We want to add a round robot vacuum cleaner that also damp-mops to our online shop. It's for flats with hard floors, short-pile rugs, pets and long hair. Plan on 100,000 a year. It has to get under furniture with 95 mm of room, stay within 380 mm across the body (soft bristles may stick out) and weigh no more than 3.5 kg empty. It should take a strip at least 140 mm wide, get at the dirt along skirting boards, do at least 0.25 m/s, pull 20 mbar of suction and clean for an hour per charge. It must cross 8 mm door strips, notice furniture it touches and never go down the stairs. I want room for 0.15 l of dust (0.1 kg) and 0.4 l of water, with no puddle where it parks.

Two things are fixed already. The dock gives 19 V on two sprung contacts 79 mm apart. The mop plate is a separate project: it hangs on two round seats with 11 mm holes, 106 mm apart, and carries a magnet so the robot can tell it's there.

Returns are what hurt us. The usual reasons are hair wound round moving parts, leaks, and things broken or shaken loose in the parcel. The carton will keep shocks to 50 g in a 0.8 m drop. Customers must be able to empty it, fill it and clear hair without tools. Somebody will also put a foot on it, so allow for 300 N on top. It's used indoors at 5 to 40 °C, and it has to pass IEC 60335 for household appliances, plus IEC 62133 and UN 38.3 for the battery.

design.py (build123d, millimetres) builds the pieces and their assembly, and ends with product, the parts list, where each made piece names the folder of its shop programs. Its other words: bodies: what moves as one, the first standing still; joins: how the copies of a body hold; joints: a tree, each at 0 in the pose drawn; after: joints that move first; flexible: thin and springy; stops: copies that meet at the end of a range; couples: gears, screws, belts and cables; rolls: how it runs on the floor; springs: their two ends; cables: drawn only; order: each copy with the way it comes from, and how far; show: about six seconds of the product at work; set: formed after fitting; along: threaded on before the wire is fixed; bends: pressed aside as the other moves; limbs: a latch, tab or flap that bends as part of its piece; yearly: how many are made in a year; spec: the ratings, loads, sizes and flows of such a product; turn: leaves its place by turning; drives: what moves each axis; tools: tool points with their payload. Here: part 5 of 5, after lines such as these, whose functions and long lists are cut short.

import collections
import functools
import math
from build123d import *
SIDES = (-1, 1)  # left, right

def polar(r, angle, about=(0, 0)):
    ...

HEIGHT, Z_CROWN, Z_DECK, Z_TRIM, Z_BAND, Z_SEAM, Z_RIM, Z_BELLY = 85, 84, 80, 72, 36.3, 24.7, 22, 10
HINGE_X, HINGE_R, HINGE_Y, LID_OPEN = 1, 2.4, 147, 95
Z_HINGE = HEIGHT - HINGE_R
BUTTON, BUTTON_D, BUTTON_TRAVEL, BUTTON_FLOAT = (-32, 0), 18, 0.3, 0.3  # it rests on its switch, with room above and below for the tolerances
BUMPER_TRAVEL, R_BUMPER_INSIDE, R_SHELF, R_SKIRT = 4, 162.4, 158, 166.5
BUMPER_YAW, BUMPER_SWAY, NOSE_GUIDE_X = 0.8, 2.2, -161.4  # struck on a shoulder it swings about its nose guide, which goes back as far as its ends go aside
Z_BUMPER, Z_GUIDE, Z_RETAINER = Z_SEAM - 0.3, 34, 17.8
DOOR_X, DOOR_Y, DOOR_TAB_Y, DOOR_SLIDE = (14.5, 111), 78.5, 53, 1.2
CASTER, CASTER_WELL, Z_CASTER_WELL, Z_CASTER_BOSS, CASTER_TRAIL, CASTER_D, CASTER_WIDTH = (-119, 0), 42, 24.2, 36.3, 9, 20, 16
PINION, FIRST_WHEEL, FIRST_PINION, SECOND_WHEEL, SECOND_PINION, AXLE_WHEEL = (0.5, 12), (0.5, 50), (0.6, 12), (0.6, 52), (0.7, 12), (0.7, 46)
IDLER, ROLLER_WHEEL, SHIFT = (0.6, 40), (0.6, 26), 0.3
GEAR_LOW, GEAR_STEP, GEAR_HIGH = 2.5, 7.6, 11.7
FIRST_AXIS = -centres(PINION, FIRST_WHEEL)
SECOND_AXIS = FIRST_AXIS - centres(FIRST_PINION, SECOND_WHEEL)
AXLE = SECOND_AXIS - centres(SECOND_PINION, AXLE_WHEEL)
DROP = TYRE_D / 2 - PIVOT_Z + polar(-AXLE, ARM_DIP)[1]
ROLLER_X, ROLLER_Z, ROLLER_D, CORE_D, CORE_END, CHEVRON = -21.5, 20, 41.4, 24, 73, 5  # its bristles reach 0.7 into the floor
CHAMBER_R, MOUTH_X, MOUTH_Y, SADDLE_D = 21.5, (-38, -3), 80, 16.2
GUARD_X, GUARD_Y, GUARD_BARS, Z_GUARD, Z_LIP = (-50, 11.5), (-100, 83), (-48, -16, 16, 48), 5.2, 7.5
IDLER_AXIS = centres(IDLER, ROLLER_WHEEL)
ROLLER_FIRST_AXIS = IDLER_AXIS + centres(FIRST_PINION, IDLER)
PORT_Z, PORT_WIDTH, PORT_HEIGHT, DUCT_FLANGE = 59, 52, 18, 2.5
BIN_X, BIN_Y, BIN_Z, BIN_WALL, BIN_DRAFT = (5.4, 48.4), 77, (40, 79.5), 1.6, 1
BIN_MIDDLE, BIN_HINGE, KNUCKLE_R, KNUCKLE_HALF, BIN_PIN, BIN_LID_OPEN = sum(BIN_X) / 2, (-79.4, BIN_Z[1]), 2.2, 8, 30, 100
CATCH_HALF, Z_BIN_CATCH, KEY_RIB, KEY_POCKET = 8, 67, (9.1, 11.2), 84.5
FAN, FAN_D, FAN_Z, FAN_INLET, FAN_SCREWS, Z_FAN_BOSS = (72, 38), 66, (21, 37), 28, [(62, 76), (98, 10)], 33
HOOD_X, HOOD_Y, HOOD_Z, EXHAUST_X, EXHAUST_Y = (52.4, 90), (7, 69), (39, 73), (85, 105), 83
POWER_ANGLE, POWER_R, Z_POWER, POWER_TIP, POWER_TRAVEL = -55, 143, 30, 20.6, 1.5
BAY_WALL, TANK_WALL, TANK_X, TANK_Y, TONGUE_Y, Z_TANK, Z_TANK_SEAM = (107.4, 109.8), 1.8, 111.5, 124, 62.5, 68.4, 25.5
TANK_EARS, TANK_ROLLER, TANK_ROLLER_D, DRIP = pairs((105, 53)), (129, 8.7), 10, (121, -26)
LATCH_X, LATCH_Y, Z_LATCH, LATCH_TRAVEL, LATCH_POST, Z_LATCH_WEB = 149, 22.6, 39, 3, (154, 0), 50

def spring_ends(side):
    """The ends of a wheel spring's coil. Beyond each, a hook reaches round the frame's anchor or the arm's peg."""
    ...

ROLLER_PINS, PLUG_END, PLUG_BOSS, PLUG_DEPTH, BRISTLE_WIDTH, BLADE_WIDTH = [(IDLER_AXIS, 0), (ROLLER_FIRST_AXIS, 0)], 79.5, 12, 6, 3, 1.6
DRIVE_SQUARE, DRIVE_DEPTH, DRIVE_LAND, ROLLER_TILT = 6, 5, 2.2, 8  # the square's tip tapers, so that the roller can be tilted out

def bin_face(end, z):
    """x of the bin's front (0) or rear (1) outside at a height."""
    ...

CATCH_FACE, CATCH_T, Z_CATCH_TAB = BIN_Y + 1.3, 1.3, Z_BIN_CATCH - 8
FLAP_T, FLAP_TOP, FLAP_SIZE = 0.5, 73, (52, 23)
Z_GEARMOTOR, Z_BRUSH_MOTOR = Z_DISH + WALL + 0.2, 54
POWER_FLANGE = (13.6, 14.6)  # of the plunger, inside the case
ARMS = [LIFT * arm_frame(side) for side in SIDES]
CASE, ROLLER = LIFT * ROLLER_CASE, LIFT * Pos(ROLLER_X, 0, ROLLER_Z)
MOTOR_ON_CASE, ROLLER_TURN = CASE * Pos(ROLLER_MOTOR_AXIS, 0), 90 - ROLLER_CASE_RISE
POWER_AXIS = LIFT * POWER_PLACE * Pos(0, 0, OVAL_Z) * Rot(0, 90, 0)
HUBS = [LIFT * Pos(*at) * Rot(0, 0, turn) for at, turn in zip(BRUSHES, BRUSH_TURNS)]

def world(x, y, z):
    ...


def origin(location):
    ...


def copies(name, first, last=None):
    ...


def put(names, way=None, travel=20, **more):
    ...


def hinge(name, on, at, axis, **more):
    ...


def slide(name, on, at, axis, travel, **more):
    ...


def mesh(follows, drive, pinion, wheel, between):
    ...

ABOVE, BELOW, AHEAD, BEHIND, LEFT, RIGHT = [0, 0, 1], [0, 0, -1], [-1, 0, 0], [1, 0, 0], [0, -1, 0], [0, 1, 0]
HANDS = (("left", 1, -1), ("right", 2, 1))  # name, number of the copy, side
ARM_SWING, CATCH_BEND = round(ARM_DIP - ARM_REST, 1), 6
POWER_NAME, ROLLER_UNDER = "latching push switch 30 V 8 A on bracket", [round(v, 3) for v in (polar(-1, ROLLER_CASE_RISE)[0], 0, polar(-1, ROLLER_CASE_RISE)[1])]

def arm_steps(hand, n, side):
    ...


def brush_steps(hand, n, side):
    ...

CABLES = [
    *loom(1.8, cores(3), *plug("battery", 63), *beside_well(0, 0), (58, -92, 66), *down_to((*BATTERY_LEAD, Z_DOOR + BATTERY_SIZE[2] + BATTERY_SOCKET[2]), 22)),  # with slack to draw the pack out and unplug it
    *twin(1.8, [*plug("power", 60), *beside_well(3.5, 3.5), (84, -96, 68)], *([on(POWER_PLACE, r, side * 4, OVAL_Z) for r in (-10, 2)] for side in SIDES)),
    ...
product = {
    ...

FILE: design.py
    "joints": [
        *(joint for (hand, n, side), arm, at in zip(HANDS, ARMS, HUBS) for joint in (
            hinge(f"{hand} arm", "frame", origin(arm), RIGHT, range=[0, ARM_SWING], lifted=True),
            hinge(f"{hand} wheel", f"{hand} arm", origin(arm * Pos(AXLE, 0)), LEFT),
            hinge(f"{hand} second gear", f"{hand} arm", origin(arm * Pos(SECOND_AXIS, 0, GEAR_STEP)), LEFT),
            hinge(f"{hand} first gear", f"{hand} arm", origin(arm * Pos(FIRST_AXIS, 0, GEAR_STEP)), LEFT),
            hinge(f"{hand} rotor", f"{hand} arm", origin(arm), LEFT),
            hinge(f"{hand} brush", "frame", origin(at * Pos(0, 0, Z_GEARMOTOR)), [0, 0, side]))),
        # the roller turns as the wheels do, and throws the dirt back over the floor lip and up the chimney
        hinge("roller", "frame", origin(ROLLER), LEFT), hinge("idler", "frame", origin(CASE * Pos(IDLER_AXIS, 0, GEAR_STEP)), LEFT),
        hinge("roller first gear", "frame", origin(CASE * Pos(ROLLER_FIRST_AXIS, 0, GEAR_STEP)), LEFT), hinge("roller rotor", "frame", origin(MOTOR_ON_CASE), LEFT),
        hinge("fan", "frame", world(*FAN, FAN_Z[0]), ABOVE),
        hinge("caster", "frame", world(*CASTER, Z_CASTER_WELL), ABOVE), hinge("caster roller", "caster", world(CASTER[0] + CASTER_TRAIL, 0, CASTER_D / 2), LEFT),
        {"name": "bumper", "type": "turn-slide", "on": "frame", "moves": "bumper", "at": world(NOSE_GUIDE_X, 0, Z_GUIDE), "axis": BEHIND, "about": ABOVE,
         "range": {"slide": [0, BUMPER_TRAVEL], "turn": [-BUMPER_YAW, BUMPER_YAW]}, "after": {"bumper.slide": BUMPER_SWAY}},
        slide("power", "frame", origin(POWER_AXIS * Pos(0, 0, POWER_FLANGE[1])), [round(v, 4) for v in (*polar(-1, POWER_ANGLE), 0)], POWER_TRAVEL, holds_by=["Power plunger-1", "Power switch-1"]),
        hinge("lid", "frame", world(HINGE_X, 0, Z_HINGE), LEFT, range=[0, LID_OPEN], holds_by="hand"),  # the magnets keep it shut, and its weight open
        slide("button", "frame", world(*BUTTON, HEIGHT), BELOW, BUTTON_TRAVEL, range=[-BUTTON_FLOAT, BUTTON_TRAVEL], holds_by=["Key plunger-1", "Key switch-1"]),
        slide("bin", "frame", world(BIN_MIDDLE, 0, BIN_Z[0]), ABOVE, 60, comes_out=True, holds_by="hand", after={"lid": LID_OPEN}),  # its weight, the seals and the lid keep it down
        hinge("bin lid", "bin", world(BIN_MIDDLE, *BIN_HINGE), BEHIND, range=[0, BIN_LID_OPEN], holds_by="hand", after={"lid": LID_OPEN, "bin": 60, "bin catch": CATCH_BEND}),
        hinge("flap", "bin", world(bin_face(0, FLAP_TOP) + BIN_WALL + FLAP_T, 0, FLAP_TOP - 1), LEFT, range=[0, 50], flexes="Flap-1"),
        slide("tank", "frame", world(TANK_X, 0, Z_RIM), BEHIND, 80, comes_out=True, after={"tank latch": LATCH_TRAVEL}),
        slide("tank latch", "tank", world(*LATCH_POST, Z_LATCH_WEB), BELOW, LATCH_TRAVEL),
        hinge("tank roller", "tank", world(TANK_ROLLER[0], 0, TANK_ROLLER[1]), LEFT),
    ],
    "limbs": [{"name": "bin catch", "of": "Bin lid-1", "box": [[BIN_MIDDLE - CATCH_HALF - 1, BIN_Y - 0.5, Z_CATCH_TAB - 1], [BIN_MIDDLE + CATCH_HALF + 1, KEY_POCKET + 1, BIN_Z[1] - 0.5]],
               "at": world(BIN_MIDDLE, CATCH_FACE + CATCH_T / 2, BIN_Z[1] - 0.5), "axis": BEHIND, "range": [0, CATCH_BEND], "after": {"lid": LID_OPEN, "bin": 60}}],
    "stops": [
        *(stop for hand, n, side in HANDS for stop in ({"joint": f"{hand} arm", "at": 0, "between": [f"{hand.title()} gear cover-1", "Chassis-1"]},
                                                       {"joint": f"{hand} arm", "at": ARM_SWING, "between": [f"Gearcase-{n}", "Upper shell-1"]})),
        {"joint": "bumper.slide", "at": 0, "between": ["Bumper retainer-1", "Chassis-1"]}, {"joint": "bumper.slide", "at": BUMPER_TRAVEL, "between": ["Bumper frame-1", "Chassis-1"]},
        *({"joint": "bumper.turn", "at": side * BUMPER_YAW, "between": ["Bumper frame-1", "Chassis-1"]} for side in SIDES),
        *({"joint": "power", "at": at, "between": ["Power plunger-1", "Power switch-1"]} for at in (0, POWER_TRAVEL)),
        *({"joint": "bin lid", "at": at, "between": ["Bin lid-1", "Bin-1"]} for at in (0, BIN_LID_OPEN)),
        {"joint": "lid", "at": 0, "between": ["Lid-1", "Upper shell-1"]}, {"joint": "lid", "at": LID_OPEN, "between": ["Lid-1", "Top panel-1"]},
        {"joint": "button", "at": -BUTTON_FLOAT, "between": ["Button-1", "Top panel-1"]}, {"joint": "button", "at": BUTTON_TRAVEL, "between": ["Key plunger-1", "Key switch-1"]},
        {"joint": "bin", "at": 0, "between": ["Bin-1", "Bin well-1"]}, {"joint": "tank", "at": 0, "between": ["Tank tray-1", "Chassis-1"]},
        {"joint": "tank latch", "at": 0, "between": ["Tank latch-1", "Latch washer-1"]}, {"joint": "tank latch", "at": LATCH_TRAVEL, "between": ["Tank latch-1", "Tank top-1"]},
    ],
    "couples": [
        *(couple for hand, n, side in HANDS for couple in (mesh(f"{hand} second gear", f"{hand} wheel", SECOND_PINION, AXLE_WHEEL, [f"Second gear-{n}", f"Axle gear-{n}"]),
                                                           mesh(f"{hand} first gear", f"{hand} second gear", FIRST_PINION, SECOND_WHEEL, [f"First gear-{n}", f"Second gear-{n}"]),
                                                           mesh(f"{hand} rotor", f"{hand} first gear", PINION, FIRST_WHEEL, [f"Pinion-{n}", f"First gear-{n}"]))),
        mesh("idler", "roller", IDLER, ROLLER_WHEEL, ["Idler-1", "Roller gear-1"]), mesh("roller first gear", "idler", FIRST_PINION, IDLER, ["First gear-3", "Idler-1"]),
        mesh("roller rotor", "roller first gear", PINION, FIRST_WHEEL, ["Roller pinion-1", "First gear-3"]),
    ],
    # Wheels: 5 mNm rated and 11 at the bridge's limit x 69 x 0.73; roller: 8.5 mNm and 23 at the cut-out x 9 x 0.78. At these limits the teeth bear 0.6 of their yield.
    "drives": [
        *(drive for hand, n, side in HANDS for drive in ({"joint": f"{hand} wheel", "by": [f"Wheel motor-{n}", f"Wheel rotor-{n}"], "rated": 0.25, "peak": 0.55, "speed": 495},
                                                         {"joint": f"{hand} brush", "by": [f"Brush gearmotor-{n}", f"Brush shaft-{n}"], "rated": 0.04, "peak": 0.12, "speed": 900})),
        {"joint": "roller", "by": ["Roller motor-1", "Roller rotor-1"], "rated": 0.06, "peak": 0.16, "speed": 7300},
        {"joint": "fan", "by": ["Fan housing-1", "Impeller-1"], "rated": 0.015, "peak": 0.03, "speed": 90000},
    ],
    "tools": [{"on": "Bin-1", "at": world(BIN_MIDDLE, 0, PORT_Z), "payload_kg": 0.1}, {"on": "Tank tray-1", "at": world(135, 0, 45), "payload_kg": 0.4}],
    "rolls": {"along": AHEAD, "wheels": [["left wheel", "Tyre-1"], ["right wheel", "Tyre-2"]]},
    "springs": [
        *({"copy": f"Wheel spring-{n}", "from": ["frame", world(*spring_ends(side)[0])], "to": [f"{hand} arm", world(*spring_ends(side)[1])]} for hand, n, side in HANDS),
        {"copy": "Latch spring-1", "from": ["tank", world(*LATCH_POST, Z_LATCH - LATCH_TRAVEL)], "to": ["tank latch", world(*LATCH_POST, Z_LATCH_WEB)]},
    ],
    "bends": [["Bumper spring-1", "Bumper frame-1"], *([lever, "Bumper frame-1"] for lever in copies("Bump lever", 2)), *([f"Drop lever-{n}", f"{hand.title()} gear cover-1"] for hand, n, side in HANDS)],
    # Rails: the pack gives 14.4 V (12 to 16.8) and up to 8 A through an 8 A fuse and the power switch; all drives at their limits together draw 6.4 A at 12 V.
    # A step-down converter makes 3.3 V, 0.5 A from the pack or the dock, and stops under 11 V. The dock's pads bring 19 V through a 2 A fuse to a BQ24610 charger,
    # which gives the pack 1.2 A up to 16.8 V by itself. Every loom ends in a keyed plug on the main board, under the name given here; the plugs are left out
    # Wheel motors: a DRV8870 bridge each, limited to 0.6 A, which also brakes; with their Hall encoders on the six-core "wheel" looms.
    # Roller motor (0.7 A, cut out at 2 A) and side brush motors (0.1 A, cut out at 0.25 A), each over a shunt, and pump (0.07 A): a MOSFET and a flyback diode each; "roller", "brush", "pump".
    # Fan: 2.1 A from the pack's rail to its own inverter, with a speed input and output; "fan".
    # Controller inputs, on 3.3 V: "cliff", "eyes", "tape" and "cloth" sensors, "bump" and "drop" switches, the start "key" and the pack's thermistor.
    # It has no stop button: the key, a lifted wheel or a cliff stops the drives, and the power switch cuts their rail.
    "cables": CABLES,
    "order": [
        put("Chassis-1"), put(copies("Charging pad", 2), BELOW), put(copies("Cliff sensor", 3), ABOVE, 40), put(copies("Cliff screw", 3), ABOVE, 40), put(copies("Hall sensor", 2), ABOVE, 50), put(["Power switch-1", "Power plunger-1"], ABOVE, 50), put(copies("Bracket screw", 3), ABOVE, 50),
        {"group": "caster", "steps": [put("Caster fork-1"), put("Caster stem-1", BELOW, 30), put("Caster roller-1", BELOW, 25), put("Caster axle-1", LEFT, 25)]}, put("@caster", BELOW, 40),
        *(put([f"Brush gearmotor-{n}", f"Brush shaft-{n}"], ABOVE, 50) for n in (1, 2)), put(copies("Gearmotor screw", 4), ABOVE, 40),
        {"group": "roller drive", "steps": [
            put("Roller gearcase-1"), put(["Bearing inner ring-3", "Bearing outer ring-3"], LEFT), put(["Roller motor-1", "Roller rotor-1"], RIGHT), put(copies("Roller motor screw", 2), LEFT), put("Roller pinion-1", LEFT),
            put(copies("Gear pin", 5, 6), LEFT), put("First gear-3", LEFT), put("Roller gear-1", LEFT, 25), put("Idler-1", LEFT), put("Roller gear cover-1", LEFT), put("Roller cover screw-1", LEFT)]},
        {"group": "roller module", "steps": [put("Roller housing-1"), put("@roller drive", LEFT, 50), put(copies("Roller case screw", 2), LEFT)]}, put("@roller module", ABOVE, 70), put(copies("Housing screw", 4), ABOVE, 60),
        *(step for hand in HANDS for step in arm_steps(*hand)),
        put("Foam pad-2", ABOVE, 60), {"group": "fan", "steps": [put(["Fan housing-1", "Impeller-1"]), put(copies("Grommet", 2), ABOVE), put(copies("Spacer", 2), ABOVE), put("Exhaust foam-1", RIGHT)]}, put("@fan", ABOVE, 60),
        {"group": "hood", "steps": [put("Fan hood-1"), put("Fan gasket-1", BELOW)]}, put("@hood", ABOVE, 50), put(copies("Fan screw", 2), ABOVE, 50),
        put("Bin well-1", ABOVE, 60), put(copies("Well screw", 2), ABOVE, 65), *(put(f"{name}-{n}", path=[[way * 12, 0, 0], [0, 0, 40]]) for n, way in ((1, 1), (2, -1)) for name in ("Air duct", "Duct seal")),
        put("Pump-1", ABOVE, 45), put("Pump strap-1", ABOVE, 35), put(copies("Strap screw", 2), ABOVE, 40), put("Port seal-1", BEHIND),
        put("Bumper spring-1", ABOVE, 30), put(copies("Leaf screw", 2), ABOVE, 30), *(put([f"Bump switch-{n}", f"Bump lever-{n}"], ABOVE, 30) for n in (1, 2)), put(copies("Bump screw", 2), ABOVE, 30),
        put("Main board-1", ABOVE, 45), put(copies("Board screw", 4), ABOVE, 45),
        put("Foam pad-1", BELOW, 30), put("Battery-1", BELOW, 30), put("Battery door-1", path=[[DOOR_SLIDE, 0, 0], [0, 0, -20]]), put(copies("Door screw", 3), BELOW),
        {"group": "filter", "steps": [put("Filter frame-1"), put("Sponge-1", BEHIND), put("Fine filter-1", BEHIND), put("Filter gasket-1", BEHIND)]},
        {"group": "bin", "steps": [put("Bin-1"), put("Flap-1", path=[[2, 0, 0], [0, 0, 35]]), put("@filter", ABOVE, 45), put("Bin lid-1", ABOVE, 30), put("Bin pin-1", AHEAD, 35)]}, put("@bin", ABOVE, 45),
        {"group": "tank", "steps": [put("Tank top-1"), put("Tank vent-1", BELOW, 50), put("Tank tray-1", BELOW), put("Tank roller-1", BELOW), put("Tank axle-1", LEFT, 16), put("Slit valve-1", BELOW), put("Slit valve-2", AHEAD), put("Fill plug-1", ABOVE),
                                    put("Latch spring-1", ABOVE, 40), put("Tank latch-1", ABOVE, 40), put("Latch washer-1", ABOVE, 25), put("Latch screw-1", ABOVE, 30)]}, put("@tank", BEHIND, 80),
        {"group": "key board", "steps": [put("Key board-1"), put(["Key switch-1", "Key plunger-1"], ABOVE)]},
        {"group": "top", "steps": [put("Lid-1"), put("Magnet-2", BELOW), put("Top panel-1", AHEAD), put("Hinge pin-1", LEFT), put("Hinge pin-2", RIGHT)]},
        {"group": "shell", "steps": [put("Upper shell-1"), put("Rear trim-1", ABOVE), put(copies("Trim screw", 4), BELOW, 55), put("Magnet-1", ABOVE), put("@key board", BELOW), put(copies("Key screw", 2), BELOW),
                                     put("Button-1", ABOVE), put("@top", ABOVE), put(copies("Panel screw", 4), BELOW), put("Oval cover-1", LEFT)]},
        put("@shell", ABOVE, 70), put(copies("Shell screw", 6), BELOW, 65),
        {"group": "bumper", "steps": [put("Bumper frame-1"), put(copies("Infrared eye", 5), ABOVE, 25), put("Sensor band-1", ABOVE, 45), put("Bumper rim-1", ABOVE), put("Buffer-1", AHEAD)]},
        put("@bumper", AHEAD, 180), put("Bumper retainer-1", BELOW, 30), put(copies("Retainer screw", 4), BELOW),
        {"group": "roller half", "steps": [put("Roller core-2"), put("Bristle row-2", [-v for v in ROLLER_UNDER], 35)]},
        {"group": "roller", "steps": [put("Roller core-1"), put("Bristle row-1", ROLLER_UNDER, 35), put(copies("Blade", 2), ROLLER_UNDER, 25), put("@roller half", ROLLER_UNDER, 30),
                                      put("Roller end-1", LEFT), put("Roller end-2", RIGHT), put("Roller cap-1", RIGHT)]},
        put("@roller", turn={"at": world(ROLLER_X, DRIVE_LAND / 2 - PLUG_END, ROLLER_Z), "axis": AHEAD, "angle": ROLLER_TILT}, path=[[0, DRIVE_DEPTH + 0.6, -0.7], [0, 0, -45]]),
        {"group": "guard", "steps": [put("Guard-1"), put("Floor lip-1", BELOW), put("Lip bar-1", BELOW), put(copies("Lip screw", 3), BELOW)]}, put("@guard", BELOW, 25),
        *(step for hand in HANDS for step in brush_steps(*hand)),
    ],
    "show": [
        {"move": {"button": BUTTON_TRAVEL}, "seconds": 0.3},
        {"move": {"button": 0, "roll": 320, "left brush": 720, "right brush": 720, "roller": 1440, "fan": 2880, "flap": 45}, "seconds": 2, "steady": True},
        {"move": {"bumper.slide": BUMPER_TRAVEL, "left brush": 810, "right brush": 810, "roller": 1620, "fan": 3240}, "seconds": 0.3, "steady": True},
        {"move": {"bumper.slide": BUMPER_SWAY, "bumper.turn": BUMPER_YAW, "left brush": 870, "right brush": 870, "roller": 1740, "fan": 3480}, "seconds": 0.2, "steady": True},
        {"move": {"bumper.slide": 0, "bumper.turn": 0, "roll": 200, "caster": 180, "left brush": 1080, "right brush": 1080, "roller": 2160, "fan": 4320}, "seconds": 0.7, "steady": True},
        {"move": {"flap": 0, "lid": LID_OPEN, "tank latch": LATCH_TRAVEL}, "seconds": 0.6},
        {"move": {"bin": 60, "tank": 80, "left arm": ARM_SWING, "right arm": ARM_SWING}, "seconds": 0.6},
        {"move": {"bin catch": CATCH_BEND}, "seconds": 0.1},
        {"move": {"bin lid": 60}, "seconds": 0.4},
        {"move": {"bin lid": 0}, "seconds": 0.3},
        {"move": {"bin catch": 0}, "seconds": 0.1},
        {"move": {"bin": 0, "tank": 0, "left arm": 0, "right arm": 0}, "seconds": 0.5},
        {"move": {"lid": 0, "tank latch": 0}, "seconds": 0.4},
    ],
    "spec": {"size": [None, None, round(HEIGHT + DROP)], "grams": 3000, "volts": 14.4, "watts": 55, "run_hours": 1,
             "flows": [{"of": "air", "bar": 0.02, "in": world(MOUTH_X[1] - 1, 0, Z_LIP + 3), "out": world(sum(EXHAUST_X) / 2, 125, PORT_Z - 10), "open": {"flap": 45}, "bore": 4}]},
}
